We need a half-wide compute node for our 10U blade chassis, about 50,000 a year. Customers want two processors, lots of memory and quick swaps in a running rack. It ships bare and they fit the rest: two 2011-land processors (52.5 x 45 mm, 135 W each), 24 DDR3 modules, two of our mezzanine adapter cards and two 2.5 inch SAS drives up to 15 mm high, in carriers. Processor heat sinks bolt to four M4 threads on 80 x 80 mm. Each processor has to be pressed down with 350 to 800 N, by hand and with less than 50 N. Cover, modules, cards and drives all have to come out without tools, and so do the processors once their heat sinks are off. Put USB, our console port and a power button on the front.

The bay is 218 mm wide and 57 mm high, and the midplane is 510 mm behind the node's face. Its power connector sits 69.5 mm right of centre and the signal connector 85 mm right. There's also a guide pin for a 4 mm bore, 52.25 mm left of centre and 12 mm above the bay floor. Mating takes 300 N over the last 7 mm; nobody should need more than 80 N at the hand for that. You can react against the bay's left wall, which is 1.5 mm sheet. With the node home, that wall ends 6 mm behind the node's face. It has a slot at floor level, 6 mm high, whose front edge is 12 mm behind the face, with 10 mm free beyond the wall.

Keep it under 4.5 kg as shipped, and no more than 20 mm proud of the face when it's locked in. Fully fitted it draws 480 W at 12 V. The chassis fans pull air front to rear, and it may warm by 15 K. For shielding, no vent hole over 4 mm, but keep the vent fields at least 40% open.

The designer's answer:

**What fills the bay**

At 12 V, 480 W is 40 A. Carrying 480 W away at a 15 K rise takes 480 / (1.2 × 1005 × 15) = 0.027 m³/s, or 27 l/s. The tightest demand is floor area: 24 module slots about 144 mm long, and two sockets whose sink threads alone span 80 mm.

Side by side, the two sockets would take about 180 mm of the 217 mm width and leave room for only three slots beside them. I put them in line instead, 101.5 mm apart in a middle lane, with four banks of six slots at 10 mm pitch along the sides. The inner slots' bodies start 48 mm from the centre line and the socket frames end at 45 mm. The price is that the rear processor breathes warmed air. If the middle lane gets its 42% share of the flow, 135 W adds about 10 K.

**Drives, ports and vents share the face**

Two drives side by side would use about 150 mm of the face and leave 67 mm for vents and ports. I stack them in one 74.8 x 34.2 mm opening, in a cage above the board. The cage is 72.6 mm wide inside, and the lower bay, the tighter one, is 16.3 mm high. Fillers with snap arms close empty bays. Plastic alone wouldn't shield the drive opening, so a 0.8 mm steel plate stands across each filler, 3.6 mm behind the panel's face, and a strip of conductive foam at each end earths it to the cage. Its 31 holes have the side fields' size and stagger. They open about 178 of the 378 mm² of the filler's windows, or 47%.

Each side of the opening has 162 holes of 2.7 mm on a 3.175 x 3.7 mm stagger. One hole of 5.73 mm² in each 11.75 mm² makes the field 49% open. The holes stop below the panel's top bend, since openings 2.7 mm wide there would run about 4.7 mm across the corner. Ports and button sit below the vents.

**Getting 300 N from one hand**

Pushing the node straight home would take all 300 N, and a jackscrew would need a tool. I use a cam handle lying under the front panel, 3.8 mm thick, on a pivot 96 mm left of centre. Swung out 65°, its hook lies inside the node's width, and its heel meets the end of the bay's wall with 7.8 mm still to go. Closing it swings the hook into the slot, where it bears on the front edge.

The hand acts about 96 mm from the pivot. Where the hook takes up the load, with about 30° still to close, the node moves as if on an 18 mm arm. The ratio is 5.3 and the hand force 57 N before friction. When closed, the arm is 13 mm and the force 41 N. At 70 N the bar, 12.5 x 3.8 mm, sees 70 × 76 / 99 = 54 MPa, against a yield of about 200 MPa for die-cast zinc. The 1.6 mm tongue under the catch, where the hand presses, is still to be worked out. Opening the handle turns the heel against the wall's end and pushes the node out. The open heel stands past the node's side, in front of the bay's wall. With the node hard against that wall, the bay leaves only 1.5 + 10 = 11.5 mm there. A square outer corner would reach 16 mm and could strike a fitted neighbour, so the corner is cut back and reaches 9.8 mm.

An acetal catch in the handle's tip hooks 1.4 mm behind the tray's front lip. A small coil spring closes it.

At the rear, a zinc bulkhead carries the guide socket: a 4 mm bore with a 6.8 mm funnel. Its mouth stands 4.8 mm behind the power connector's face, so the pin can centre the node first.

**Pressing the processors without tools**

Screws would need a driver, so a stainless load plate hangs on the crank of one wire lever and a second lever presses its tongue. The cranks are offset 3.6 mm and the hand presses at least 58 mm from the shafts. I estimate 430 to 720 N on the processor. At 720 N, each lever carries 360 N and needs 360 × 3.6 / 58 = 22 N by hand.

A 1.5 mm steel frame holds the levers and the M4 studs. Four M4 screws pass through the board into a tapped 4 mm steel backplate, which takes the reaction. Backplate and film leave 2 mm above the floor's insulating sheet.

**Tray, cover and board**

Tray and cover are 1.0 mm galvanised steel. The tray weighs about 1.2 kg and the cover 0.9 kg. Aluminium would save over a kilogram, but the mass limit doesn't need it, and steel takes clinched standoffs well.

The board is 2 mm FR4 with ten layers, so that several heavy copper planes share the 40 A. It stands 8 mm up on 21 standoffs. Four have no screw and stand under the memory banks to take the push on a module.

The cover's six pins drop into slots in the tray's walls and slide 8 mm forward until a sprung tooth holds it. Adapter cards are held by plastic clips that turn on posts. Wave washers give them friction.

**Small heat sinks**

The power stages sit under narrow aluminium sinks, each on two solder pins whose collars set the gap for a 0.5 mm pad. All are extruded. Where air crosses the bar, it is a 7 mm slice of a wide profile, with fins across it; the other memory regulator sinks have fins along it. The three controller chips carry taped sinks, two of them also clipped.

**Processes at 50,000 a year**

This volume pays for dies and moulds:
- Tray, cover, panel, cage, bracket, filler plates, frames and load plates come from progressive dies. They keep one thickness each and, apart from the frames' hooks and the cage's ledges, which are lanced sharply, inside bends of about that thickness.
- Levers and sink clips are bent from wire. The levers' inside radius equals the wire's diameter.
- Handle and bulkhead are zinc castings with draft, and only the accurate bores are drilled.
- Fascia, fillers, caps, retainers and clips are moulded in PC-ABS.
- Studs and the catch pin are headed; posts are turned.

Connectors, memory slots, cell holder, foam strips, standoffs and screws are bought.

**Order of assembly**

1. Clinch the standoffs into the tray. Fit the handle, insulator, spring, catch and pin.
2. Rivet on the front panel and stake the fascia to it.
3. Solder the board. Add frames, levers, load plates, backplates and sinks, and solder the sinks' pins.
4. Bring the board in from the rear, lower it and push it 12 mm forward, so that the ports enter the panel. Screw it down.
5. Fit the bulkhead, retainers, posts and clips, then the cage, drive backplane and fillers, whose steel plates are already taped in.
6. Close the cover.

**Check against the brief**

- Bay: met with the handle closed. The node is 217 mm wide in 218, 56.0 mm high over the cover latch's peg heads in 57, and ends 508 mm behind its face in 510. Its connectors and guide bore sit at the offsets given.
- Proud of the face: met, 15 mm of 20 mm with the handle closed.
- Mass: met, about 3.9 kg bare, under 4.5 kg.
- Docking: the 7.8 mm stroke covers the 7 mm. The hand force is 57 N before friction against 80 N; to be tested, together with the pivot's clinch in the 1 mm floor.
- Processor load and hand force: 430 to 720 N by estimate against 350 to 800 N, still to be worked out from the parts' stiffness; 22 N by calculation against 50 N; both to be tested.
- Sink threads, 24 slots, two adapter connectors and front ports: met.
- Drive bays: two, 1.3 mm higher and 2.75 mm wider than a 15 mm drive. Whether your carriers fit isn't shown; we need their drawing.
- Tool-free access: met; the processors come out by hand once their bolted heat sinks are off.
- Swaps in a running rack: quick by the handle, but the model has no inrush limiter for live 12 V yet; the board must get one.
- Vents: met at the front, where all holes are 2.7 mm (limit 4 mm) and the fields are 49% open at the sides and 47% in the fillers (limit 40%). Missed at the rear, which is open above the bulkhead. Does your chassis already shield the rear, or should we add a perforated screen there, at some cost in air?
- 15 K rise: to be tested with the chassis fans.
- 40 A: to be tested on the board.

Weak spots I still have to settle:
- The side fields have only 1,860 mm² of holes, so 27 l/s passes them at about 14 m/s. The drive backplane nearly closes the path through the bays, so the fans must supply the pressure. We need your fans' curve; if it falls short, the fields must grow.
- At 720 N the lever cranks bend at roughly 1,200 MPa, even if the bearings hold their ends straight, close to what hard spring wire bears. Thicker wire or bearings closer together must bring that down.
- At mid-length, the inner slots of the rear banks are 45 mm from the nearest standoff, so the board will flex there when a module is pushed in. It needs rests nearer to them.
- Long seams, up to 3.4 mm wide, remain above and below the fillers' steel plates. Whether they leak too much is to be tested, with the handle's opening, which runs about 31 mm along the tray's side and 30 mm along its front. If so, the seams need conductive foam; the handle's opening must stay free for the hook, so it needs a steel fence inside, round the handle's sweep.
- Only the front socket has a cap; the rear one's contacts are bare until a processor is fitted, so a second cap must be added before release.
- The memory, processor and PCIe lanes and the converters' control lines are still to be routed.

**An open rear**

The model that follows has no screen above the bulkhead. The rear waits for your answer.

design.py (build123d, millimetres) builds the pieces and their assembly, and ends with product, the parts list, where each made piece names the folder of its shop programs. Its other words: bodies: what moves as one, the first standing still; joins: how the copies of a body hold; joints: a tree, each at 0 in the pose drawn; after: joints that move first; holds_by: the pair that keeps a setting, or hand, or load; stops: copies that meet at the end of a range; springs: their two ends; order: each copy with the way it comes from, and how far; show: about six seconds of the product at work; comes_out: pulls right out; beside: lies by the product; part_of: the larger machine; limbs: a latch, tab or flap that bends as part of its piece; yearly: how many are made in a year; spec: the ratings, loads, sizes and flows of such a product; turn: leaves its place by turning; tools: tool points with their payload. Part 1 of 2:

FILE: design.py
"""The front is at -x; seen from there, +y is on the left."""
from math import radians

from build123d import *


SHEET, THIN = 1.0, 0.8                      # gauges; inside radii equal the gauge
WIDTH, HEIGHT = 217, 55.5
WALL_Y, RIM_Y, RIM_Z, JOGGLE_Z = 107.5, 106, 53.5, (40.5, 43.5)
TRAY_X, FLOOR_END = (4, 493), 503
LIP_Y, LIP_Z = (-92, 78), 14
PIN_SLOTS, PIN_Z, COVER_SLIDE = (73, 195, 405), 48.5, 8
BAFFLE_NOTCHES = [(104, 1), (226, 1), (226, -1), (364, -1)]     # x, side
COVER_X, COVER_SKIRT, COVER_BESIDE = (23, 501), 44, 350
BUTTON_AT, BUTTON_D, TOOTH_X = (338, 88), 18, 302.5
LATCH_PEGS, LATCH_Z, LATCH_EDGE, TOOTH_Z = [(360, 88), (370, 88)], 52, 104.4, (49.8, 51.8)
COVER_DIMPLES = [(x, PIN_Z) for x in (35, 95, 135, 165, 245, 275, 335, 380)]    # earth contacts
DIMPLE_H, THUMB_DIMPLE_H = 0.5, 0.9         # the contacts spring the tray's walls 0.2 inward
STANDOFF_D, CLINCH_D = 4.2, 4.15            # a self-clinching standoff and its hole

# Front
PANEL_Z, PANEL_DEPTH = 5.6, 22.5
VENT_D, VENT_COLUMN, VENT_ROW, VENT_TOP = 2.7, 3.175, 3.7, 50.9
VENTS = [(k * VENT_COLUMN, VENT_TOP - (row + k % 2 / 2) * VENT_ROW) for k in range(14, 33) for row in range(9 - k % 2)]
BAY_Y, BAY_Z = 37.4, (14.4, 48.6)
USB_AT, CONSOLE_AT, POWER_AT, JACK_PITCH = (96.5, 13.6), (61, 14.5), (-53, 13.5), 30     # y, z
RIVETS = [(25, 10), (-25, 10), (-80, 10)]
FASCIA_Y, FASCIA_DEPTH, FASCIA_WALL = (-108.5, 41.3), 5.7, 1.6
FASCIA_PEGS = [(25.4, 51.2), (-25.4, 51.2), (-44, 17), (-98, 17)]
LAMPS, LAMP_HOLE = [(11.5, -48.7 - 6.3 * k) for k in range(7)], 1.9
LAMP_PLATE = (10.5, -72, 7.5, 55, 0.4)      # x, y, length, width, height

# Cam handle
PIVOT, HANDLE_Z, HANDLE_SWING = (11, 96), (1.1, 4.9), 65
BAR_X, BAR_END, HOOK_BACK, HOOK_REACH = (-15, -2.5), 20, 7, 21
CATCH_AT, CATCH_Z, CATCH_SWING, CATCH_PIN_D = (-11, 8), 2.8, 14, 3
SPRING_AT, SPRING_Y = (-4.9, 3), (18.2, 28)     # x, z; ends
SPRING_D, SPRING_WIRE, SPRING_POCKET, PIN_SHANK, PIN_HEAD = 2.4, 0.3, 2.6, 3.3, (5, 0.8)

# System board; heights of its fittings count from its top face
BOARD_X, BOARD_Y, BOARD_Z, BOARD_T = (5, 493), 106, 8, 2
TOP = BOARD_Z + BOARD_T
BOARD_SCREWS = [(37, 94), (35, -87), (27, -42), (232, 75), (232, -75)]
BANK_X = (151.3, 311.5)
SLOTS = [(x, side * (52 + 10 * k)) for x in BANK_X for side in (1, -1) for k in range(6)]
BOARD_RESTS = [(x, side * 97) for x in BANK_X for side in (1, -1)]      # standoffs without screws take the push on a memory module
EJECTOR_X, EJECTOR_Z, EJECTOR_SWING = 69.8, 3.5, 20
POSTS = [(397, 21.5), (397, -98), (488, 21.5), (488, -98)]
POST_D, POST_H, JOURNAL_D, JOURNAL_H, POST_BORE = 7, 21, 4.2, 8, 3.2
MEZZANINES = [(420, 89), (420, -30)]
RETAINER_HOLES, RETAINER_FOOT = [(-10, -16.5), (57, 10.5)], 4
EXPANSION_AT, MIDPLANE_POWER_AT, MIDPLANE_SIGNAL_AT = (452.5, -89.5), (489.5, -69.5), (489.5, -85)
CELL_AT, CELL_Z, LIFT_TAB_AT = (38.5, 77), 12, (22, -101)
BULKHEAD_X, BULKHEAD_SCREWS = (493.3, 501), [(497.2, 59), (497.2, -59)]
GUIDE_AT, GUIDE_MOUTH, GUIDE_D, GUIDE_FUNNEL = (52.25, 12), 507.8, 4, 6.8       # y, z; x; bore for the midplane's pin

# Heat sinks, and what lies under them
STAGE_H, PAD_T, CHIP_H, SINK_PIN_D = 1, 0.5, 2.5, 2
SINK_Z = STAGE_H + PAD_T
CORE_SINKS, CORE_STAGES, CORE_SINK_L = [(155, 0), (383.5, 0)], (-19, -11.5, -4, 3.5, 11), 57
COUPLED_INDUCTORS = [(164.7, -4), (374, -4)]
MEMORY_SINKS, CROSS_SINK_AT, MEMORY_STAGES, SMALL_SINK_L = [(59, 98.7), (58.3, -88.6), (405.8, -85.5)], (401.5, 55.5), (-4.7, 4.7), 30
SINK_W, SINK_BASE, SINK_H, SINK_EAR, SINK_FINS_L = 7, 2.5, 11, 2.2, 20
FIN, FIN_PITCH, CORE_FINS, CROSS_FINS = 0.9, 2.75, 18, 8
DISK_CHIP_AT, CHIPSET_AT, MANAGER_AT = (42, 55.5), (52, -60), (465, 9)
PIN_SINK, PIN_SINK_H, PIN_ROOT, CROSS_CUTS, CROSS_CUT_W = 27, 14, 4.5, (-9.6, -4.8, 0, 4.8, 9.6), 2
MANAGER_SINK, MANAGER_SINK_H, GROOVE_FLOOR = (26, 23), 9, 2.5
CLIP_WIRE, CLIP_R, CLIP_SPAN, CLIP_LEG, ANCHOR_FOOT = 1, 2, 19, 14, (7, 5.5)

# Processor sockets, about the socket's middle; the load plate hinges at -x
# To close: lay the plate on, bring the hinge lever half down, park the active lever, then park the hinge lever.
SOCKETS = [(218.2, 180), (319.7, 0)]        # x, turn
CORNERS = [(1, 1), (-1, 1), (-1, -1), (1, -1)]
STUDS, FRAME_SCREWS = [(40 * i, 40 * j) for i, j in CORNERS], [(35 * i, 23 * j) for i, j in CORNERS]
FRAME_T, PLATE_T, PLATE_Z, BACKPLATE_T, FILM_T = 1.5, 1.6, 4.8, 4, 0.5
LEVER_WIRE, LEVER_R, LEVER_SWING, PLATE_SWING = 2.2, 3.3, 115, 105
SHAFT_X, SHAFT_Z, CRANK_X, CRANK_Z, ARM_Y = 40.2, 2.7, 37.1, 4.5, 32.3
KNUCKLE_R, TONGUE_END, LUG = 1.25, 41.2, (44.05, 6.65)          # a stop lug's x and top
HOOK_AT, HOOK = (31.5, 31), (3, 7.5, 3.8)       # the lance's width, length and step
STUD_D, STUD_H, STUD_FLANGE = 6.2, 4.6, (7.6, 1)

# Drive bays: 2.5 inch drives (69.85 x 100.45 x 15) in carriers
CAGE_Y, CAGE_TOP, BAY_FLOORS = 37.1, 49.4, (14.8, 31.9)
CAGE_SCREWS = [(104, 30), (104, -30), (145.5, 32.3), (145.5, -32.3)]
LEDGES, LEDGE = [(x, z - THIN / 2) for x in (30, 78) for z in BAY_FLOORS], (24, 3)
FILLER_FACE, FILLER_END, FILLER_H, FILLER_WINDOWS = -5.2, 116, 15.7, [(-6, 24), (-21, -12)]
SNAP_ROOT, SNAP_FLEX = 32, 4.2
FILLER_VENTS = [(sum(window) / 2 + k * VENT_COLUMN, FILLER_H / 2 + row * VENT_ROW) for window, n in zip(FILLER_WINDOWS, (4, 1))
                for k in range(-n, n + 1) for row in ((-0.5, 0.5) if (k + n) % 2 else (-1, 0, 1))]
SHIELD_X, SHIELD_W, SHIELD_Z, SHIELD_GASKET = (3.6, 3.6 + THIN), 71.8, (1.5, 16.4), (3, 4.4, 9)      # a filler's steel plate and its earth contacts
BRACKET_X, BRACKET_TOP, BRACKET_SEAT = 132.7, 50.5, 30
BACKPLANE_T, BACKPLANE_X = 1.6, 129.7       # its rear face
BACKPLANE_SCREWS, GRIP_PEGS = [(27, 24), (-28, 42)], [(137.5, 14), (137.5, -14)]
DRIVE_PLUGS, EDGE_CONTACTS = [(-4.8, z + 4.2) for z in BAY_FLOORS], 22      # SFF-8223: the plug lies 4.8 off the drive's middle

CUT, FRONT, SIDE = Mode.SUBTRACT, Plane.YZ, Plane.XZ


# Features: each sketches on a plane and extrudes from one level to another

def raise_sketch(sketch, plane, levels, taper, mode):
    """Extrudes, with a draft that narrows from the first level to the second."""
    way = plane.z_dir * (1 if levels[1] > levels[0] else -1)
    solids = extrude(sketch, abs(levels[1] - levels[0]), dir=way, mode=Mode.PRIVATE).solids()
    if taper:
        neutral = Plane(plane.offset(levels[0]).origin, z_dir=way)
        solids = [solid.draft(solid.faces().sort_by(Axis((0, 0, 0), way))[1:-1], neutral, taper) for solid in solids]
    return add(solids, mode=mode)


def prism(outline, levels, plane=Plane.XY, r=0, taper=0, mode=Mode.ADD):
    with BuildSketch(plane.offset(levels[0])) as sketch:
        turn = sum(a[0] * b[1] - a[1] * b[0] for a, b in zip(outline, outline[1:] + outline[:1]))
        Polygon(*(outline if turn > 0 else outline[::-1]), align=None)
        if r:
            fillet(sketch.vertices(), r)
    return raise_sketch(sketch.sketch, plane, levels, taper, mode)


def slab(u, v, levels, plane=Plane.XY, r=0, taper=0, mode=Mode.ADD):
    return prism([(u[0], v[0]), (u[1], v[0]), (u[1], v[1]), (u[0], v[1])], levels, plane, r, taper, mode)


def rounds(spots, d, levels, plane=Plane.XY, taper=0, mode=Mode.ADD):
    with BuildSketch(plane.offset(levels[0])) as sketch:
        with Locations(*spots):
            Circle(d / 2)
    return raise_sketch(sketch.sketch, plane, levels, taper, mode)


def bent(line, t, levels, plane, r=None):
    """Sheet t thick along a middle line, with inside radius r."""
    points = [Vector(p) for p in line]
    ways = [(b - a).normalized() for a, b in zip(points, points[1:])]
    pairs = list(zip(ways[:1] + ways, ways + ways[-1:]))
    mitres = [Vector(-a.Y - b.Y, a.X + b.X) * (t / 2 / (1 + a.dot(b))) for a, b in pairs]
    with BuildSketch(plane.offset(levels[0])) as sketch:
        Polygon(*[p - m for p, m in zip(points, mitres)], *[p + m for p, m in zip(points, mitres)][::-1], align=None)
        for p, m, (a, b) in list(zip(points, mitres, pairs))[1:-1]:
            inward = m if a.cross(b).Z > 0 else -m
            fillet(sketch.vertices().sort_by_distance(p + inward)[0], r or t)
            fillet(sketch.vertices().sort_by_distance(p - inward)[0], (r or t) + t)
    return extrude(sketch.sketch, levels[1] - levels[0])


def curl(centre, r, t, start, sweep, leg, levels):
    """A knuckle about an axis along y, with a straight leg after its arc."""
    with BuildSketch(SIDE.offset(levels[0])) as sketch:
        with BuildLine():
            arcs = [CenterArc(centre, radius, start, sweep) for radius in (r, r + t)]
            ends = [arc @ 1 for arc in arcs]
            Line(arcs[0] @ 0, arcs[1] @ 0)
            Polyline(ends[0], *[end + (arcs[0] % 1) * leg for end in ends if leg], ends[1])
        make_face()
    return extrude(sketch.sketch, levels[1] - levels[0], dir=SIDE.z_dir)


def emboss(plane, length, width, r, h, t):
    """A flat-topped boss with 45 degree walls, pressed out of the face on that plane."""
    for level, mode in ((0, Mode.ADD), (-t, CUT)):
        with BuildSketch(plane.offset(level)) as sketch:
            Circle(r + h) if length == width == 2 * r else RectangleRounded(length + 2 * h, width + 2 * h, r + h)
        extrude(sketch.sketch, h, taper=45, mode=mode)


def comb(fins, fin, width, base, height, length):
    """A heat sink profile with its fins along x."""
    with BuildSketch(FRONT.offset(-length / 2)) as sketch:
        Rectangle(width, base, align=(Align.CENTER, Align.MIN))
        with Locations(*[(y, 0) for y in fins]):
            Rectangle(fin, height, align=(Align.CENTER, Align.MIN))
    return extrude(sketch.sketch, length)


def wire(points, d, r):
    with BuildPart() as part:
        with BuildLine() as path:
            FilletPolyline(*points, radius=r)
        with BuildSketch(Plane(points[0], z_dir=Vector(points[1]) - Vector(points[0]))):
            Circle(d / 2)
        sweep(path=path.wire())
    return part.part


def span(middle, size):
    return middle - size / 2, middle + size / 2


def spaced(count, pitch):
    return [(k - (count - 1) / 2) * pitch for k in range(count)]


def mirrored(half):
    return half + [(x, -y) for x, y in half[::-1]]


def turned(point, angle, about=(0, 0)):
    v = Vector(point).rotate(Axis.Z, angle) + Vector(about)
    return v.X, v.Y


RETAINER_SCREWS = [(x + u, y + v) for x, y in MEZZANINES for u, v in RETAINER_HOLES]
SUPPORTS = BOARD_SCREWS + CAGE_SCREWS + POSTS + RETAINER_SCREWS
STANDOFFS = SUPPORTS + BOARD_RESTS
HANDLE_STOP = turned((HOOK_BACK + STANDOFF_D / 2, 11), -HANDLE_SWING, PIVOT)
SINK_PINS = ([(x, y + s * (CORE_SINK_L / 2 - SINK_EAR)) for x, y in CORE_SINKS for s in (1, -1)]
             + [(x + s * (SMALL_SINK_L / 2 - SINK_EAR), y) for x, y in MEMORY_SINKS for s in (1, -1)]
             + [(CROSS_SINK_AT[0], CROSS_SINK_AT[1] + s * (SMALL_SINK_L / 2 - SINK_EAR)) for s in (1, -1)])
STAGES = ([(x, y + v) for x, y in CORE_SINKS for v in CORE_STAGES] + [(x + u, y) for x, y in MEMORY_SINKS for u in MEMORY_STAGES]
          + [(CROSS_SINK_AT[0], CROSS_SINK_AT[1] + v) for v in MEMORY_STAGES])
SINK_CLIPS = [(CHIPSET_AT, 0), (MANAGER_AT, -90)]
ANCHORS = [(turned((s * CLIP_SPAN, s * (CLIP_LEG - 2)), turn, at), turn) for at, turn in SINK_CLIPS for s in (1, -1)]
CLIP_Z = CHIP_H + GROOVE_FLOOR + CLIP_WIRE / 2
CLIP_RISE = 1.5                             # the clip is a shallow V that presses on the sink's middle
CLIP_PATH = [(-CLIP_SPAN, -CLIP_LEG, CLIP_RISE), (-CLIP_SPAN, 0, CLIP_RISE), (0, 0, 0), (CLIP_SPAN, 0, CLIP_RISE), (CLIP_SPAN, CLIP_LEG, CLIP_RISE)]


def lever_path(side, grip):
    shaft, crank = side * SHAFT_X, side * CRANK_X
    return [(shaft, side * 30, SHAFT_Z), (shaft, side * 15.5, SHAFT_Z), (crank, side * 8.5, CRANK_Z), (crank, -side * 8.5, CRANK_Z),
            (shaft, -side * 15.5, SHAFT_Z), (shaft, -side * ARM_Y, SHAFT_Z), *grip]


LOOP_Y, LOOP_Z = turned((10.5, 0), 35, (ARM_Y, SHAFT_Z))
HINGE_LEVER = lever_path(-1, [(35.5, ARM_Y, SHAFT_Z), (35.5, LOOP_Y, LOOP_Z), (21.5, LOOP_Y, LOOP_Z)])
ACTIVE_LEVER = lever_path(1, [(-10, -ARM_Y, SHAFT_Z), (-18, -LOOP_Y, LOOP_Z), (-25.5, -ARM_Y, SHAFT_Z), (-36, -ARM_Y, SHAFT_Z)])


# Enclosure

def make_tray():
    wall, rim, floor = WALL_Y - SHEET / 2, RIM_Y - SHEET / 2, SHEET / 2
    half = [(wall, floor), (wall, JOGGLE_Z[0]), (rim, JOGGLE_Z[1]), (rim, RIM_Z)]
    flat, low, high, over = WALL_Y - 3, PIN_Z - 2.3, PIN_Z + 2.3, RIM_Z + 1
    with BuildPart() as part:
        bent([(-y, z) for y, z in half[::-1]] + half, SHEET, (1.2, TRAY_X[1]), FRONT)      # the walls run on to back the front panel
        slab((0, TRAY_X[0]), span(0, WIDTH), (-1, BOARD_Z), mode=CUT)
        slab((TRAY_X[1], FLOOR_END), (-flat, flat), (0, SHEET))
        bent([(TRAY_X[0], floor), (THIN + floor, floor), (THIN + floor, LIP_Z)], SHEET, (-LIP_Y[1], -LIP_Y[0]), SIDE)
        # the lip is cut down for the ports and the power button, and open for the catch
        slab((36, LIP_Y[1]), (8.5, LIP_Z), (0, 3), FRONT, mode=CUT)
        slab(span(POWER_AT[0], 13), (9.5, LIP_Z + 2), (0, 3), FRONT, r=1, mode=CUT)
        slab((0, 4.5), (9.4, 20.4), (-1, 6), mode=CUT)
        slab((0, 35), (flat, WIDTH), (-1, 7), mode=CUT)         # way for the handle's hook
        slab((0, 20), (flat, WIDTH), (-1, 9.3), mode=CUT)       # the handle goes in over its pivot
        for x in PIN_SLOTS:
            end = x - COVER_SLIDE - 2.3
            prism([(x + 4, over), (x + 4, low), (end, low), (end, high), (x - 4, high), (x - 4, over)], (-WIDTH, WIDTH), SIDE, r=0.8, mode=CUT)
        for x, side in BAFFLE_NOTCHES:
            slab(span(x, 8), (RIM_Z - 4, over + 2), (0, -side * WIDTH), SIDE, r=1, mode=CUT)
        barb = TOOTH_X + 1.7                                    # the cover latch snaps up in front of it
        prism([(barb + 9, over), (barb + 9, 47), (barb - 4, 47), (barb - 4, 51.9), (barb, 51.9), (barb, 50.2), (barb + 1.6, 50.2), (barb + 4, 52.4), (barb + 4, over)], (0, -WIDTH), SIDE, mode=CUT)
        prism([(413, over), (430, RIM_Z - 7), (470, RIM_Z - 7), (487, over)], (-WIDTH, WIDTH), SIDE, mode=CUT)
        rounds(STANDOFFS + BULKHEAD_SCREWS + [PIVOT, HANDLE_STOP], CLINCH_D, (0, SHEET), mode=CUT)
        rounds(RIVETS, 2.6, (0, 3), FRONT, mode=CUT)
    return part.part


def make_insulator():
    with BuildPart() as part:
        slab((44, 470), (-94, 94), (0, FILM_T), r=3)
        rounds([(x, y) for x, y in SUPPORTS if 50 < x < 470 and abs(y) < 90], 7, (0, FILM_T), mode=CUT)
    return part.part


def make_cover(forms=True):
    inner, top = RIM_Y + 0.3, HEIGHT - SHEET / 2
    side = inner + SHEET / 2
    with BuildPart() as part:
        bent([(-side, COVER_SKIRT), (-side, top), (side, top), (side, COVER_SKIRT)], SHEET, COVER_X, FRONT)
        rounds([(x - COVER_SLIDE, PIN_Z) for x in PIN_SLOTS], CLINCH_D, (-WIDTH, WIDTH), SIDE, mode=CUT)
        rounds([BUTTON_AT], BUTTON_D + 0.8, (RIM_Z, HEIGHT), mode=CUT)
        rounds(LATCH_PEGS, 3.1, (RIM_Z, HEIGHT), mode=CUT)
        if forms:
            emboss(Plane((BUTTON_AT[0], -BUTTON_AT[1], HEIGHT - SHEET), z_dir=(0, 0, -1)), BUTTON_D, BUTTON_D, BUTTON_D / 2, THUMB_DIMPLE_H, SHEET)
            for x, z in COVER_DIMPLES:
                for s in (1, -1):
                    emboss(Plane((x, s * inner, z), z_dir=(0, -s, 0)), 2, 2, 1, DIMPLE_H, SHEET)
    return part.part


def staked(spots, d, start, end, plane=Plane.XY, blank=False):
    """Pegs whose tips are melted down to flat heads."""
    way, head, high = (1 if end > start else -1), 1.7 * d, 0.5
    rounds(spots, d, (start, end + way * blank * high * (head / d) ** 2), plane)
    if not blank:
        rounds(spots, head, (end, end + way * high), plane)


def make_cover_latch(blank=False):
    under, (x, y) = HEIGHT - SHEET, BUTTON_AT
    with BuildPart() as part:
        slab((TOOTH_X - 3, LATCH_PEGS[1][0] + 5), (y - 7, LATCH_EDGE), (LATCH_Z, under), r=2)      # spring arm
        rounds([BUTTON_AT], BUTTON_D + 3, (LATCH_Z, under))
        rounds([BUTTON_AT], BUTTON_D, (under, HEIGHT))
        rounds([BUTTON_AT], BUTTON_D - 3, (LATCH_Z, LATCH_Z + 1.2), mode=CUT)
        slab((TOOTH_X - 1.5, TOOTH_X + 8.5), (LATCH_EDGE - 2.4, LATCH_EDGE), (TOOTH_Z[0], LATCH_Z))
        slab(span(TOOTH_X, 3), (LATCH_EDGE, RIM_Y), TOOTH_Z)
        staked(LATCH_PEGS, 3, under, HEIGHT, blank=blank)
    return part.part


def make_front_panel(forms=True):
    mid, side, top, flat = THIN / 2, WIDTH / 2 - THIN / 2, HEIGHT - THIN / 2, HEIGHT - 2 * THIN
    with BuildPart() as part:
        bent([(PANEL_DEPTH, -side), (mid, -side), (mid, side), (PANEL_DEPTH, side)], THIN, (PANEL_Z, flat - 1), Plane.XY)
        bent([(mid, flat - 1), (mid, top), (4, top)], THIN, (-103.4, 103.4), SIDE)
        slab((4, PANEL_DEPTH), span(0, WIDTH), (HEIGHT - THIN, HEIGHT))
        with BuildSketch(FRONT):
            with Locations(*[(s * y, z) for y, z in VENTS for s in (1, -1)]):
                Circle(VENT_D / 2)
            with Locations((0, sum(BAY_Z) / 2)):
                Rectangle(2 * BAY_Y, BAY_Z[1] - BAY_Z[0])
            with Locations(USB_AT):
                RectangleRounded(14.2, 6.8, 0.5)
            with Locations(CONSOLE_AT):
                RectangleRounded(23, 7, 1.5)
                with GridLocations(JACK_PITCH, 0, 2, 1):
                    Circle(1.7)
            with Locations(POWER_AT):
                SlotOverall(11, 6.5)
            with Locations(*RIVETS):
                Circle(1.3)
            with Locations(*FASCIA_PEGS):
                Circle(1.1)
        extrude(amount=THIN, mode=CUT)
        if forms:
            emboss(Plane((*LAMP_PLATE[:2], HEIGHT)), *LAMP_PLATE[2:4], 1.5, LAMP_PLATE[4], THIN)
        rounds(LAMPS, LAMP_HOLE, (flat, HEIGHT + 1), mode=CUT)
    return part.part

def make_fascia(blank=False):
    wall, face = FASCIA_WALL, -FASCIA_DEPTH
    (y0, y1), (z0, z1) = FASCIA_Y, (PANEL_Z, HEIGHT - 0.5)
    with BuildPart() as part:
        slab((y0, y1), (z0, z1), (0, face), FRONT, r=1, taper=1)
        # cored from behind, round the bay's frame
        prism([(y0 + wall, z0 + wall), (y1 - wall, z0 + wall), (y1 - wall, BAY_Z[0] - wall), (-BAY_Y - wall, BAY_Z[0] - wall), (-BAY_Y - wall, z1 - wall), (y0 + wall, z1 - wall)], (0, face + wall), FRONT, r=0.5, taper=1, mode=CUT)
        for y in ((-BAY_Y, -26.7), (-24.1, 24.1), (26.7, y1 - wall)):
            slab(y, (BAY_Z[1] + wall, z1 - wall), (0, face + wall), FRONT, r=0.5, taper=1, mode=CUT)
        slab(span((BAY_Y + y1) / 2, 1.3), BAY_Z, (0, face + wall + 0.5), FRONT, r=0.5, taper=1, mode=CUT)
        rounds(FASCIA_PEGS[2:], 3.2, (0, face + wall), FRONT, taper=-1)
        slab(span(0, 2 * BAY_Y), BAY_Z, (0, face), FRONT, taper=-1, mode=CUT)
        slab(span(0, 2 * BAY_Y + 2), (BAY_Z[0] - 1, BAY_Z[1] + 1), (face, face + 1), FRONT, taper=45, mode=CUT)
        rounds([(-y, z) for y, z in VENTS], VENT_D, (face, face + wall), FRONT, mode=CUT)
        slab(span(POWER_AT[0], 11), span(POWER_AT[1], 6.5), (face, face + wall), FRONT, r=3, mode=CUT)
        staked(FASCIA_PEGS, 2.1, 0, THIN, FRONT, blank)
    return part.part


def make_bulkhead(machined=True):
    (x0, x1), z0, z1, wall = BULKHEAD_X, SHEET, 9, 1.6
    inner = (x0 + wall, x1 - wall)
    with BuildPart() as part:
        slab(BULKHEAD_X, span(0, 2 * WALL_Y), (z0, z1), taper=1)
        slab(inner, (-22, 47), (z0, z1 - wall), r=0.8, taper=2, mode=CUT)
        for y in ((48.5, 54.5), (63.5, 79), (81, 96), (-38, -24), (-54.5, -40), (-79, -63.5), (-96, -81)):
            slab(inner, y, (z1, z0 + wall), r=0.8, taper=2, mode=CUT)
        for y in ((57, 97), (-63, -25)):                        # lead-in shelves
            slab((x1 - 1, x1 + 7), y, (z0, z0 + 2))
        slab((x1 - 1.5, x1 + 7), span(GUIDE_AT[0], 8.5), (z0, 17), r=1, taper=1)        # guide socket
        slab((x1 + 0.5, x1 + 5.2), span(GUIDE_AT[0], 4.9), (17, z0 + wall), r=0.6, taper=2, mode=CUT)
        for s in (1, -1):                                       # corner posts
            y = s * WALL_Y
            prism([(x0, y), (x1, y), (x1, y - s * 9.5), (x1 - 3, y - s * 9.5), (x1 - 3, y - s * 3), (x0, y - s * 3)], (z0, 44), taper=1)
            slab((x0 + wall, x1 - 3), (y - s * 3, y - s * 9.5), (z1, z0 + wall), taper=2, mode=CUT)
        rounds(BULKHEAD_SCREWS, 6, (z1, z1 - 2), taper=2, mode=CUT)
        for x, y in BULKHEAD_SCREWS:                            # it slides over its standoffs
            slab((x0 - 3, x + 2.4), span(y, 4.8), (z0, 5), r=2, taper=2, mode=CUT)
        rounds(BULKHEAD_SCREWS, 3.4, (5, z1), mode=CUT)
        if machined:
            rounds([GUIDE_AT], GUIDE_D, (x1 - 2, x1 + 7), FRONT, mode=CUT)
            rounds([GUIDE_AT], GUIDE_FUNNEL + 0.4, (GUIDE_MOUTH + 0.2, GUIDE_MOUTH - 1.6), FRONT, taper=45, mode=CUT)
    return part.part


# Cam handle: its hook bears on the front edge of a slot in the bay's wall, its heel on the wall's end

def make_handle(machined=True):
    (px, py), (z0, z1), (x0, x1) = PIVOT, HANDLE_Z, BAR_X
    outline = [(x0, BAR_END), (x1, BAR_END), (x1, 28), (THIN, 31), (THIN, 37), (x1, 40), (x1, 76), (px - 6, py - 10), (px + HOOK_BACK, py - 7),
               (px + HOOK_BACK, py + 16), (px + 2, py + HOOK_REACH), (px - 2, py + HOOK_REACH), (px - 2, py + 18), (px + 1, py + 16), (px + 1, py + 11),
               (px - 7, py + 8), (x1, py + 8), (x1 - 2, py + 12), (px - 18, py + 12), (x0, py - 3)]       # the heel's corner is cut back for the neighbour
    with BuildPart() as part:
        prism(outline, HANDLE_Z, r=0.8, taper=1)
        slab((x0, x0 + 8), (CATCH_AT[1] - 4, BAR_END + 2), (z0, CATCH_Z - 0.1), r=1)        # tongue for the catch
        if machined:
            rounds([PIVOT], STANDOFF_D + 0.1, HANDLE_Z, mode=CUT)
            rounds([CATCH_AT], CATCH_PIN_D, HANDLE_Z, mode=CUT)
            rounds([SPRING_AT], SPRING_POCKET, (-BAR_END + 1, -SPRING_Y[1]), SIDE, mode=CUT)
            rounds([SPRING_AT], SPRING_POCKET, (-SPRING_Y[1], -SPRING_Y[1] - 0.7), SIDE, taper=59, mode=CUT)
    return part.part


def make_catch():
    (x0, x1), (cx, cy), top, barb = BAR_X, CATCH_AT, CATCH_Z + 2.4, THIN + SHEET + 0.4
    heel = turned((x1 - cx - 1, BAR_END - cy), -CATCH_SWING, CATCH_AT)
    with BuildPart() as part:
        prism([(x0, -2), (x0 + 2, -4), (x1 - 1, -4), (x1, 6), (-0.5, 9.8), (barb, 9.8), (barb, 8), (barb + 1.5, 8), (barb + 6.5, 11), (barb + 6.5, 12.5), (barb + 2, 15.5),
               (x1 + 1, 15.5), heel, (x1 - 0.8, SPRING_Y[0]), (x1 - 4, SPRING_Y[0]), (cx - 2, BAR_END), (x0, BAR_END)], (CATCH_Z, top))
        prism([(x0, -2), (x0 + 2, -4), (x0 + 2, 2), (x0, 2)], (HANDLE_Z[0], CATCH_Z))       # thumb face
        rounds([CATCH_AT], CATCH_PIN_D + 0.25, (CATCH_Z, top), mode=CUT)
        rounds([CATCH_AT], 5.4, (top - 0.9, top), mode=CUT)
    return part.part


def make_catch_pin():                       # knurled in the handle
    with BuildPart() as part:
        rounds([(0, 0)], CATCH_PIN_D + 0.04, (0, PIN_SHANK))
        rounds([(0, 0)], PIN_HEAD[0], (PIN_SHANK, PIN_SHANK + PIN_HEAD[1]))
    return part.part


def make_catch_spring():                    # the coil's envelope
    with BuildPart() as part:
        rounds([(0, 0)], SPRING_D, (0, SPRING_Y[1] - SPRING_Y[0]))
        rounds([(0, 0)], SPRING_D - 2 * SPRING_WIRE, (0, SPRING_Y[1] - SPRING_Y[0]), mode=CUT)
    return part.part


# Drive bays

def make_cage(forms=True):
    side, top, foot, flat = CAGE_Y - THIN / 2, CAGE_TOP - THIN / 2, TOP + THIN / 2, CAGE_TOP - 2 * THIN
    inner, low, edge = CAGE_Y - THIN, TOP + 2.4, CAGE_Y - 2 * THIN
    with BuildPart() as part:
        bent([(-side, flat - 1), (-side, top), (side, top), (side, flat - 1)], THIN, (38.7, 125), FRONT)
        for s in (1, -1):
            prism([(0, BAY_Z[0] + 0.2), (2, BAY_Z[0] + 0.2), (2, low), (149.5, low), (149.5, 20), (140, 26), (140, flat - 1), (2, flat - 1), (2, flat - 3), (0, flat - 3)], (s * inner, s * CAGE_Y), SIDE)
            for x, reach in (((97, 111), 24.5), ((141.5, 149.5), 29)):
                bent([(s * side, low), (s * side, foot), (s * reach, foot)], THIN, x, FRONT)
            slab((97, 111), (s * 23.3, s * 60), (flat, CAGE_TOP), r=6.9, mode=CUT)          # way for the driver
            slab((36, 43.5), (s * 30.4, s * 31.4), (flat, CAGE_TOP), mode=CUT)
        slab((36, 43.5), (-31, 31), (flat, CAGE_TOP), mode=CUT)
        bent([(43.5, top), (42, top), (37.5, top + 1.2)], THIN, (-30.4, 30.4), SIDE)        # lead-in lip
        slab((116, 135), (-32.6, 22), (flat, CAGE_TOP), r=4, mode=CUT)
        for x, y, d in ((48.2, -6.8, 5), (99.5, -6.8, 6), (118, 26.5, 4)):
            rounds([(x, y)], d, (flat, CAGE_TOP), mode=CUT)
        rounds(CAGE_SCREWS, 3.4, (TOP, TOP + THIN), mode=CUT)
        slab((BRACKET_X - 0.15, BRACKET_X + SHEET + 0.15), (BRACKET_SEAT, flat), (-WIDTH, WIDTH), SIDE, mode=CUT)
        for z in BAY_FLOORS:                                    # seats of the snap arms
            slab((9.9, 15), (z + 3, z + 12.5), (0, WIDTH), SIDE, mode=CUT)
        for x, z in LEDGES * forms:
            slab(span(x, LEDGE[0]), (z, z + LEDGE[1]), (-WIDTH, WIDTH), SIDE, mode=CUT)
            for s in (1, -1):
                slab(span(x, LEDGE[0]), (s * side, s * (side - LEDGE[1])), span(z, THIN))
    return part.part


def make_filler():
    face, y, rail, wall, end = FILLER_FACE, BAY_Y - 0.3, CAGE_Y - THIN - 0.2, 1.8, FILLER_END
    inner = rail - wall
    with BuildPart() as part:
        prism([(face, -y), (face, y), (0, y), (0, rail), (end, rail), (end, inner), (face + wall, inner), (face + wall, -y + wall), (0, -y + wall), (0, -y)], (0, FILLER_H), taper=0.6)
        prism([(face + 1, 27), (3.6, 27), (3.6, -24), (face + 1, -24), (face + 1, -24 + wall), (1.8, -24 + wall), (1.8, 27 - wall), (face + 1, 27 - wall)], (0, FILLER_H - 1), taper=0.6)
        slab((6, end), (-rail, -inner), (0, FILLER_H), taper=0.6)       # its front end is the snap arm
        prism([(face + 1, inner + 1), (end, inner + 1), (end, -inner - 1), (SNAP_ROOT, -inner - 1), (SNAP_ROOT, -inner + 3), (face + 1, -inner + 3)], (0, 1.5))
        prism([(9.6, -rail + 0.5), (11.2, -rail - 1.2), (12, -rail - 1.2), (15, -rail + 0.5)], span(FILLER_H / 2, 3))
        for window in FILLER_WINDOWS:
            slab(window, (3, FILLER_H - 3), (face, face + wall + 0.5), FRONT, taper=1, mode=CUT)
            slab((1, 4), (window[0] - 0.5, window[1] + 0.5), (FILLER_H, 2.5), taper=1, mode=CUT)        # the steel plate stands behind
        slab((0.2, 5), (33.5, 37.5), (FILLER_H + 1, SHIELD_Z[0]), taper=0.6, mode=CUT)      # way for the plate's end and its contact
    return part.part


def make_filler_shield():
    with BuildPart() as part:
        slab(SHIELD_X, span(0, SHIELD_W), SHIELD_Z)
        rounds(FILLER_VENTS, VENT_D, SHIELD_X, FRONT, mode=CUT)
    return part.part


def make_backplane_bracket():
    mid, top = BRACKET_X + SHEET / 2, BRACKET_TOP - SHEET / 2
    with BuildPart() as part:
        bent([(mid, BRACKET_SEAT), (mid, top), (143, top)], SHEET, (-38.8, 38.8), SIDE)
        fillet(part.edges().filter_by(Axis.Z).group_by(Axis.X)[-1], 7)
        slab((-33, 33), (18, BRACKET_SEAT), (BRACKET_X, BRACKET_X + SHEET), FRONT)
        rounds(BACKPLANE_SCREWS, CLINCH_D, (BRACKET_X, BRACKET_X + SHEET), FRONT, mode=CUT)
        slab((-20, 20), (26, 38), (BRACKET_X, BRACKET_X + SHEET), FRONT, r=3, mode=CUT)     # air window
        rounds(GRIP_PEGS, 2.1, (top - 1, top + 1), mode=CUT)
    return part.part


def make_backplane_grip(blank=False):
    with BuildPart() as part:
        slab((BRACKET_X, 139.5), (-21.3, 21.3), (BRACKET_TOP, BRACKET_TOP + 2.2), r=1.5)
        fillet(part.edges().group_by(Axis.Z)[-1], 0.8)
        staked(GRIP_PEGS, 2, BRACKET_TOP, BRACKET_TOP - SHEET, blank=blank)
    return part.part


BACKPLANE_OUTLINE = [(-12, TOP + 1), (12, TOP + 1), (12, TOP + 6), (33, TOP + 6), (33, 46), (-33, 46), (-33, TOP + 6), (-12, TOP + 6)]      # -y, z


def make_backplane():
    with BuildPart() as part:
        prism(BACKPLANE_OUTLINE, (0, BACKPLANE_T), r=1)
        rounds([(-y, z) for y, z in BACKPLANE_SCREWS], 3.2, (0, BACKPLANE_T), mode=CUT)
    return part.part


# System board and its fittings

SOCKET_SCREWS = [turned(p, turn, (x, 0)) for x, turn in SOCKETS for p in FRAME_SCREWS]
SOCKET_STUDS = [(x + u, v) for x, _ in SOCKETS for u, v in STUDS]
BOARD_HOLES = [(SUPPORTS + [LIFT_TAB_AT], 3.4), (SOCKET_SCREWS, 4.3), (SOCKET_STUDS, STUD_FLANGE[0] + 0.6), (SINK_PINS, SINK_PIN_D + 0.2)]


def make_system_board():
    with BuildPart() as part:
        slab(BOARD_X, (-BOARD_Y, BOARD_Y), (0, BOARD_T), r=2)
        for spots, d in BOARD_HOLES:
            rounds(spots, d, (0, BOARD_T), mode=CUT)
    return part.part


def make_socket_frame(forms=True):
    t, gap, stud = FRAME_T, SHAFT_Z - FRAME_T, STUDS[0]
    with BuildPart() as part:
        with BuildSketch():
            Rectangle(2 * SHAFT_X, 70.6)
            with Locations(*STUDS):
                Circle(5)
            for i, j in CORNERS:
                Polygon(*[(i * x, j * y) for x, y in ((21, 35.3), (SHAFT_X, 35.3), stud, (37.7, 44.44))][::i * j], align=None)
            RectangleRounded(52, 56.4, 2, mode=CUT)
            with Locations(*STUDS):
                Circle(STUD_D / 2 - 0.04, mode=CUT)
            with Locations(*FRAME_SCREWS):
                Circle(2.2, mode=CUT)
        extrude(amount=t)
        for i, j in CORNERS:                                    # bearings of the levers, closed by the screw heads
            curl((i * SHAFT_X, SHAFT_Z), gap, t, -90, i * 180, 0.5, (j * 15.6, j * 28.8))
        for s in (1, -1):                                       # lugs that stop the open levers
            bent([(s * SHAFT_X, t / 2), (s * LUG[0], t / 2), (s * LUG[0], LUG[1])], t, (s * 30.6, s * 34.2), SIDE, gap)
        for s in (1, -1) * forms:                               # lanced hooks that park the levers
            (x, y), (w, length, step) = HOOK_AT, HOOK
            root, tip = y - length / 2, y + length / 2 - 0.4 * step
            slab(span(s * x, w), span(s * y, length), (0, t), mode=CUT)
            bent([(s * (root - 1), t / 2), (s * root, t / 2), (s * (root + step), step + t / 2), (s * tip, step + t / 2)], t, span(s * x, w), FRONT, 0.3)
    return part.part


def make_sink_stud():                       # four M4 threads on 80 x 80 take the processor's heat sink
    with BuildPart() as part:
        rounds([(0, 0)], STUD_FLANGE[0], (-STUD_FLANGE[1], 0))  # under the frame, against the sink's pull
        rounds([(0, 0)], STUD_D, (0, STUD_H))
        rounds([(0, 0)], 4, (-STUD_FLANGE[1], STUD_H), mode=CUT)
    return part.part


def make_load_plate(blank=False):
    t, mid, edge, side = PLATE_T, PLATE_Z + PLATE_T / 2, 30.7, 29.1
    tongue, neck, wrap = CRANK_Z - LEVER_WIRE / 2 - t / 2, CRANK_Z + KNUCKLE_R + t / 2, 260
    with BuildPart() as part:
        bent([(-side, FRAME_T), (-side, mid), (side, mid), (side, FRAME_T)], t, (-25.5, 25.5), FRONT)
        slab((-edge, edge), (-26.2, 26.2), (PLATE_Z, PLATE_Z + t), r=1)
        bent([(edge, mid), (32.1, mid), (34.3, tongue), (TONGUE_END, tongue)], t, (-6, 6), SIDE)
        bent([(-edge, mid), (-31.4, mid), (-34, neck), (-35, neck)], t, (-7.4, 7.4), SIDE)
        slab((-35, -CRANK_X - 2.3), (-1.9, 1.9), span(neck, t))                 # tail that stops the open plate
        for s in (1, -1):                                       # knuckles, closed round the crank after fitting
            slab((-35, -CRANK_X), (s * 3.9, s * 7.4), span(neck, t))
            if blank:
                curl((-CRANK_X, neck - 1.5 * t), t, t, 90, 180, radians(wrap) * (KNUCKLE_R + t / 2) - radians(180) * 1.5 * t, (s * 3.9, s * 7.4))
            else:
                curl((-CRANK_X, CRANK_Z), KNUCKLE_R, t, 90, wrap, 0, (s * 3.9, s * 7.4))
        quarter = [(20, 11.5), (21, 15), (21, 24.4)]
        prism(mirrored(quarter + [(-x, y) for x, y in quarter[::-1]]), (PLATE_Z, PLATE_Z + t), r=5, mode=CUT)
    return part.part


def make_hinge_lever():
    return wire(HINGE_LEVER, LEVER_WIRE, LEVER_R)


def make_active_lever():
    return wire(ACTIVE_LEVER, LEVER_WIRE, LEVER_R)


def make_backplate(thickness=BACKPLATE_T, hole=4):
    with BuildPart() as part:
        slab((-42, 42), (-31, 31), (0, thickness), r=5)
        slab((-13, 13), (-10, 10), (0, thickness), r=3, mode=CUT)
        rounds(FRAME_SCREWS, hole, (0, thickness), mode=CUT)
    return part.part


def make_backplate_film():
    return make_backplate(FILM_T, 5)


CAP_X, CAP_T, LABEL_T, CAP_LABEL, CAP_HOOK = 23, 1.5, 0.2, (36, 44), (18.5, 19.8, 20.7)      # a hook's back, face and barb
CAP_GRIP = PLATE_T + 0.15


def make_socket_cap():
    back, face, barb = CAP_HOOK
    quarter = [(CAP_X, 28.6), (18.5, 28.6), (18.5, 25), (5.7, 25), (5.7, 29)]
    with BuildPart() as part:
        prism(mirrored(quarter + [(-x, y) for x, y in quarter[::-1]]), (0, CAP_T + 0.6), r=1.2)
        slab(span(0, CAP_LABEL[0] + 0.6), span(0, CAP_LABEL[1] + 0.6), (CAP_T, CAP_T + 0.6), r=1.5, mode=CUT)
        for s in (1, -1):                                       # each hook hangs on a bar that springs inward
            for x in ((back - 1.1, back), (face, barb + 0.6)):
                slab((s * x[0], s * x[1]), (-13, 13), (0, CAP_T + 0.6), mode=CUT)
            prism([(s * x, z) for x, z in ((back, 0), (face, 0), (face, -CAP_GRIP), (barb, -CAP_GRIP), (barb, -2.1), (face - 0.2, -3.2), (back, -3.2))], (-3, 3), SIDE)
    return part.part


def make_cap_label():
    with BuildPart() as part:
        slab(span(0, CAP_LABEL[0]), span(0, CAP_LABEL[1]), (0, LABEL_T), r=1.2)
    return part.part


def cross_sink(length, fins):
    with BuildPart() as part:
        comb(spaced(fins, FIN_PITCH), FIN, length, SINK_BASE, SINK_H, SINK_W)
        rounds([(0, s * (length / 2 - SINK_EAR)) for s in (1, -1)], SINK_PIN_D, (0, SINK_BASE), mode=CUT)
    return part.part


def make_core_sink():
    return cross_sink(CORE_SINK_L, CORE_FINS)


def make_cross_sink():
    return cross_sink(SMALL_SINK_L, CROSS_FINS)


def make_memory_sink(machined=True):
    with BuildPart() as part:
        comb(spaced(3, 3), 1, SINK_W, SINK_BASE, SINK_H, SMALL_SINK_L)
        for s in (1, -1) * machined:
            slab((s * SINK_FINS_L / 2, s * SMALL_SINK_L), span(0, SINK_W), (SINK_BASE, SINK_H), mode=CUT)
            rounds([(s * (SMALL_SINK_L / 2 - SINK_EAR), 0)], SINK_PIN_D, (0, SINK_BASE), mode=CUT)
    return part.part


def make_pin_sink(machined=True):
    with BuildPart() as part:
        comb(spaced(9, 3.25), 1, PIN_SINK, GROOVE_FLOOR, PIN_SINK_H, PIN_SINK)
        for x in CROSS_CUTS * machined:
            slab(span(x, CROSS_CUT_W), span(0, PIN_SINK), (PIN_ROOT, PIN_SINK_H), mode=CUT)
    return part.part


def make_chipset_sink():
    with BuildPart() as part:
        comb([s * (2.05 + 2.3 * k) for k in range(6) for s in (1, -1)], 0.9, 28, GROOVE_FLOOR, 16, 28)
    return part.part


def make_manager_sink(machined=True):
    length, width = MANAGER_SINK
    with BuildPart() as part:
        comb(spaced(7, 3.2), 1, width, GROOVE_FLOOR, MANAGER_SINK_H, length)
        if machined:
            slab(span(0, CROSS_CUT_W), span(0, width), (GROOVE_FLOOR, MANAGER_SINK_H), mode=CUT)
    return part.part


def make_sink_clip():
    return wire(CLIP_PATH, CLIP_WIRE, CLIP_R)

def make_retainer():
    (ex, ey), (sx, sy) = RETAINER_HOLES
    tower, high, foot = 69, 30, RETAINER_FOOT
    with BuildPart() as part:
        slab((-24, 24), (-12.8, 12.8), (0, 12), r=1.5, taper=1)
        slab((22.5, tower + 3.8), span(sy, 8), (0, foot), r=1, taper=1)
        slab(span(ex, 7.6), (ey - 3.8, -11.5), (0, foot), r=1, taper=1)
        slab((-21.8, 21.8), (-10.8, 10.8), (0, 12), r=0.5, taper=-0.6, mode=CUT)
        slab(span(tower, 7), span(sy, 2.4), (foot, high), taper=0.8)         # guide tower for the adapter
        slab(span(tower, 2.4), span(sy, 7), (foot, high), taper=0.8)
        rounds([(tower, sy)], 3.8, (foot, high + 2), taper=0.7)
        rounds([(tower, sy)], 3, (high + 2, high + 4.5), taper=20)
        rounds(RETAINER_HOLES, 3.5, (foot, 0), taper=0.7, mode=CUT)
    return part.part


def make_post():
    with BuildPart() as part:
        rounds([(0, 0)], POST_D, (0, POST_H))
        rounds([(0, 0)], JOURNAL_D, (POST_H, POST_H + JOURNAL_H))
        rounds([(0, 0)], POST_BORE, (0, POST_H + JOURNAL_H), mode=CUT)
    return part.part


CLIP_SEAT, FLAG_Z, FLAG_END = JOURNAL_H - 0.5, (8, 11), 23


def adapter_clip(side):
    with BuildPart() as part:
        rounds([(0, 0)], 9, (FLAG_Z[0], 0), taper=1)
        rounds([(0, 0)], 9, FLAG_Z)
        prism([(side * x, y) for x, y in ((0, 1), (4, -1), (8, 3), (8, FLAG_END), (0, FLAG_END))], FLAG_Z, r=1.5)
        slab(span(side * 4, 1.4), (6, 22), (FLAG_Z[1], FLAG_Z[1] + 2.8), r=0.6)             # finger rib
        rounds([(0, 0)], JOURNAL_D + 0.35, (0, CLIP_SEAT), taper=0.6, mode=CUT)
        rounds([(0, 0)], 6.2, (FLAG_Z[1], CLIP_SEAT), taper=1, mode=CUT)
    return part.part


def make_front_clip():
    return adapter_clip(-1)


def make_rear_clip():
    return adapter_clip(1)


CAP_WINDOW = (-4, 4), (2.3, 5.2)            # x, z; takes a nib of the connector


def make_expansion_cap():
    with BuildPart() as part:
        slab((-24, 24), (-12, 12), (0, 9.5), r=2.5, taper=1)
        slab((-21.3, 21.3), (-9.3, 9.3), (9.5, 12.5), r=2.5, taper=10)
        fillet(part.edges().group_by(Axis.Z)[-1], 1)
        prism(mirrored([(-23, 8), (-27.5, 3.5)]), (0, 1.5))                                 # pry tab
        slab((-22.6, 22.6), (-10.6, 10.6), (0, 8), r=1.2, taper=1, mode=CUT)
        slab((-19.9, 19.9), (-7.9, 7.9), (8, 11), r=1.5, taper=10, mode=CUT)
        slab(*CAP_WINDOW, (-13, 13), SIDE, mode=CUT)
    return part.part


TAB_H, TAB_FOOT = 27, 10
TAB_PLAN, TAB_UNDER = [(-4, 18), (0.5, 26), (4.5, 26), (4.5, 3), (-4, 3)], [(5.4, 0), (30, 0), (30, 24.4), (6, 24.4)]


def make_lift_tab():
    with BuildPart() as part:
        prism(TAB_PLAN, (0, TAB_H), taper=1)
        prism(TAB_UNDER, (-9, 9), FRONT, mode=CUT)
        slab((-7.5, 7.5), (-4, 4), (0, TAB_FOOT), r=1, taper=1)
        for x in ((-6, -2.9), (2.9, 6)):
            slab(x, (-2.4, 2.4), (0, TAB_FOOT - 1.7), r=0.5, taper=1, mode=CUT)
        rounds([(0, 0)], 2.3, (0, TAB_FOOT - 1.7), mode=CUT)
    return part.part


# Bought parts, in outline

def make_block(length, width, height):
    with BuildPart() as part:
        slab(span(0, length), span(0, width), (0, height))
    return part.part


def make_rod(d, length, bore=0):
    with BuildPart() as part:
        rounds([(0, 0)], d, (0, length))
        if bore:
            rounds([(0, 0)], bore, (0, length), mode=CUT)
    return part.part


def make_screw(d, length, head, high, top):
    with BuildPart() as part:
        with BuildSketch(SIDE):
            with BuildLine():
                Polyline((top / 2, high), (0, high), (0, -length), (d / 2, -length), (d / 2, 0), (head / 2, 0), (head / 2, 0.3 * high))
                RadiusArc((head / 2, 0.3 * high), (top / 2, high), -high)
            make_face()
        revolve(axis=Axis.Z)
        with BuildSketch(Plane.XY.offset(high)):
            RegularPolygon(0.4 * d, 6)
        extrude(amount=-0.6 * high, mode=CUT)
    return part.part


def make_rivet():
    with BuildPart() as part:
        rounds([(0, 0)], 2.5, (0, -THIN - SHEET))
        rounds([(0, 0)], 4.4, (0, 1.5), taper=45)
        rounds([(0, 0)], 4.4, (-THIN - SHEET, -THIN - SHEET - 1.5), taper=45)
    return part.part


def make_processor_socket():
    with BuildPart() as part:
        slab((-25, 25), (-27.6, 27.6), (0, 3.8), r=1)
        slab((-22.6, 22.6), (-26.35, 26.35), (2.2, 3.8), mode=CUT)
        with BuildSketch(Plane.XY.offset(2.2)):                 # rows of contacts
            with GridLocations(0, 2, 1, 25):
                Rectangle(43, 1)
        extrude(amount=0.4)
        slab((-11, 11), (-8, 8), (0, 3))
        slab((-9.7, 9.7), (-6.7, 6.7), (0, 3), mode=CUT)
    return part.part


def make_memory_slot():                     # DDR3, 240 contacts: module 133.35 x 1.27
    with BuildPart() as part:
        slab((-72, 72), (-4, 4), (0, 3))
        slab((-72, 72), (-2.9, 2.9), (3, 6.2))
        for s in (1, -1):
            prism([(s * 60, 6.2), (s * 63, 13), (s * 72, 13), (s * 72, 6.2)], (-2.9, 2.9), SIDE)
            slab((s * (EJECTOR_X - 2.2), s * 73), (-1.6, 1.6), (0.8, 13), mode=CUT)
            rounds([(s * EJECTOR_X, EJECTOR_Z)], 1.7, (-2.6, 2.6), SIDE, mode=CUT)
        slab((-67.7, 67.7), (-0.75, 0.75), (2.4, 13), mode=CUT)
        slab((11.3, 12.7), (-0.75, 0.75), (2.4, 6.2))           # key
    return part.part


def make_ejector():
    with BuildPart() as part:
        prism([(-1, -1.6), (1, -1.6), (1.8, 0), (1.8, 13), (-3.2, 13), (-3.2, 10), (-2.2, 10), (-2.2, 2)], (-1.5, 1.5), SIDE)
        prism([(0.3, 10.5), (4.3, 11.5), (4.3, 14.5), (0.3, 13)], (-2.7, 2.7), SIDE)
        rounds([(0, 0)], 1.6, (-2.5, 2.5), SIDE)
    return part.part


def make_mezzanine_connector():
    with BuildPart() as part:
        slab((-21.5, 21.5), (-10.5, 10.5), (0, 12.5))
        slab((-20, 20), (-9.3, 9.3), (4, 12.5), mode=CUT)
        with BuildSketch(Plane.XY.offset(4)):                   # contact wafers
            with GridLocations(2.2, 0, 16, 1):
                Rectangle(1, 17)
        extrude(amount=4)
    return part.part


def make_expansion_connector():
    low = CAP_WINDOW[1][0]
    with BuildPart() as part:
        slab((-21.5, 21.5), (-10.5, 10.5), (0, 8))
        for s in (1, -1):
            prism([(s * 10.5, low), (s * 11, low + 0.5), (s * 11, low + 0.9), (s * 10.5, low + 2.5)], (-3, 3), FRONT)
    return part.part


def make_shroud(length, width, height, mouths, depth):
    """A connector whose mouths (y, z, width, height) open toward +x."""
    with BuildPart() as part:
        slab(span(0, length), span(0, width), (0, height))
        for y, z, w, h in mouths:
            slab(span(y, w), span(z, h), (length / 2, length / 2 - depth), FRONT, mode=CUT)
    return part.part


def make_midplane_power():
    with BuildPart() as part:
        prism([(-13.5, 0), (13.5, 0), (13.5, 20), (-8, 20), (-13.5, 12)], (-6.8, 6.8), SIDE)
        for y in spaced(2, 6):
            slab(span(y, 2), (3, 17), (13.5, 2), FRONT, mode=CUT)
            for x in ((-6, 1), (8, 12)):
                slab(x, span(y, 1.8), (18.5, 20), mode=CUT)
    return part.part


def make_usb_port():                        # USB type A: mouth 12.5 x 5.1
    z = USB_AT[1] - TOP
    with BuildPart() as part:
        slab(span(0, 13.2), span(z, 5.8), (0, 23), FRONT, r=0.5)
        slab((6, 23), span(0, 14.4), (0, z + 3.2))
        slab(span(0, 12.5), span(z, 5.1), (0, 9), FRONT, mode=CUT)
        slab(span(0, 11.1), (z + 0.3, z + 2.1), (0.6, 9), FRONT)
    return part.part


def make_console_port():
    z = CONSOLE_AT[1] - TOP
    with BuildPart() as part:
        slab((THIN, 18), span(0, 37), (0, 2 * z))
        prism([(-11, z + 3), (11, z + 3), (9.5, z - 3), (-9.5, z - 3)], (-2, THIN), FRONT, r=1)
        slab(span(0, 18), span(z, 3.6), (-2, 4), FRONT, r=1, mode=CUT)
        rounds([(y, z) for y in spaced(2, JACK_PITCH)], 2.5, (THIN, 7), FRONT, mode=CUT)
    return part.part


def make_power_button():
    with BuildPart() as part:
        slab(span(0, 10), span(0, 5.5), (-FASCIA_DEPTH - 0.3, 3), FRONT, r=2.6)
        rounds([(0, 0)], 3, (3, 6.9), FRONT)
    return part.part


def make_cell_holder():                     # upright, for a CR2032
    with BuildPart() as part:
        prism([(-14, 0), (14, 0), (14, 8), (11.5, 15), (8, 15), (6, 7), (-6, 7), (-8, 15), (-11.5, 15), (-14, 8)], (-3.2, 3.2), SIDE, r=1)
        slab((-2, 2), (7, CELL_Z + 2), (-2, 2), SIDE)           # its two contacts
        rounds([(0, CELL_Z + 0.1)], 20.2, (-1.6, 1.6), SIDE, mode=CUT)
    return part.part


def make_clip_anchor():
    with BuildPart() as part:
        slab(span(0, ANCHOR_FOOT[0]), span(0, ANCHOR_FOOT[1]), (0, 0.4))
        slab((-2, 2), (0, CLIP_Z + CLIP_RISE + 1.6), (-1, 1), SIDE, r=0.3)
        slab((-0.6, 0.6), (1, CLIP_Z + CLIP_RISE + CLIP_WIRE / 2), (-1, 1), SIDE, mode=CUT)
    return part.part


def make_solder_pin():                      # its collar stands on the board and levels the sink
    with BuildPart() as part:
        rounds([(0, 0)], SINK_PIN_D + 0.09, (-BOARD_T - 0.5, SINK_Z + SINK_BASE))
        rounds([(0, 0)], 6.5, (0, SINK_Z))
    return part.part


def make_edge_socket():
    with BuildPart() as part:
        slab(span(0, 6), span(0, 28), (0, 5.5))
        slab(span(0, BACKPLANE_T + 0.2), span(0, 24.4), (1, 5.5), mode=CUT)
    return part.part


def on_board(x, y, z=0, turn=0):
    return Location((x, y, TOP + z), (0, 0, turn))


def facing_front(x, y, z):
    return Location((x, y, z), (0, -90, 0))


if __name__ == "__main__":
    socket_places = [on_board(x, 0, 0, turn) for x, turn in SOCKETS]
    cover_place = Location((0, COVER_BESIDE, -COVER_SKIRT))
    ejector_places = [(x + s * EJECTOR_X, y, s) for x, y in SLOTS for s in (1, -1)]
    backplane_face = BACKPLANE_X - BACKPLANE_T
    standoff, short_standoff, pin_standoff = (make_rod(STANDOFF_D, length, 3) for length in (BOARD_Z, 5, 4))
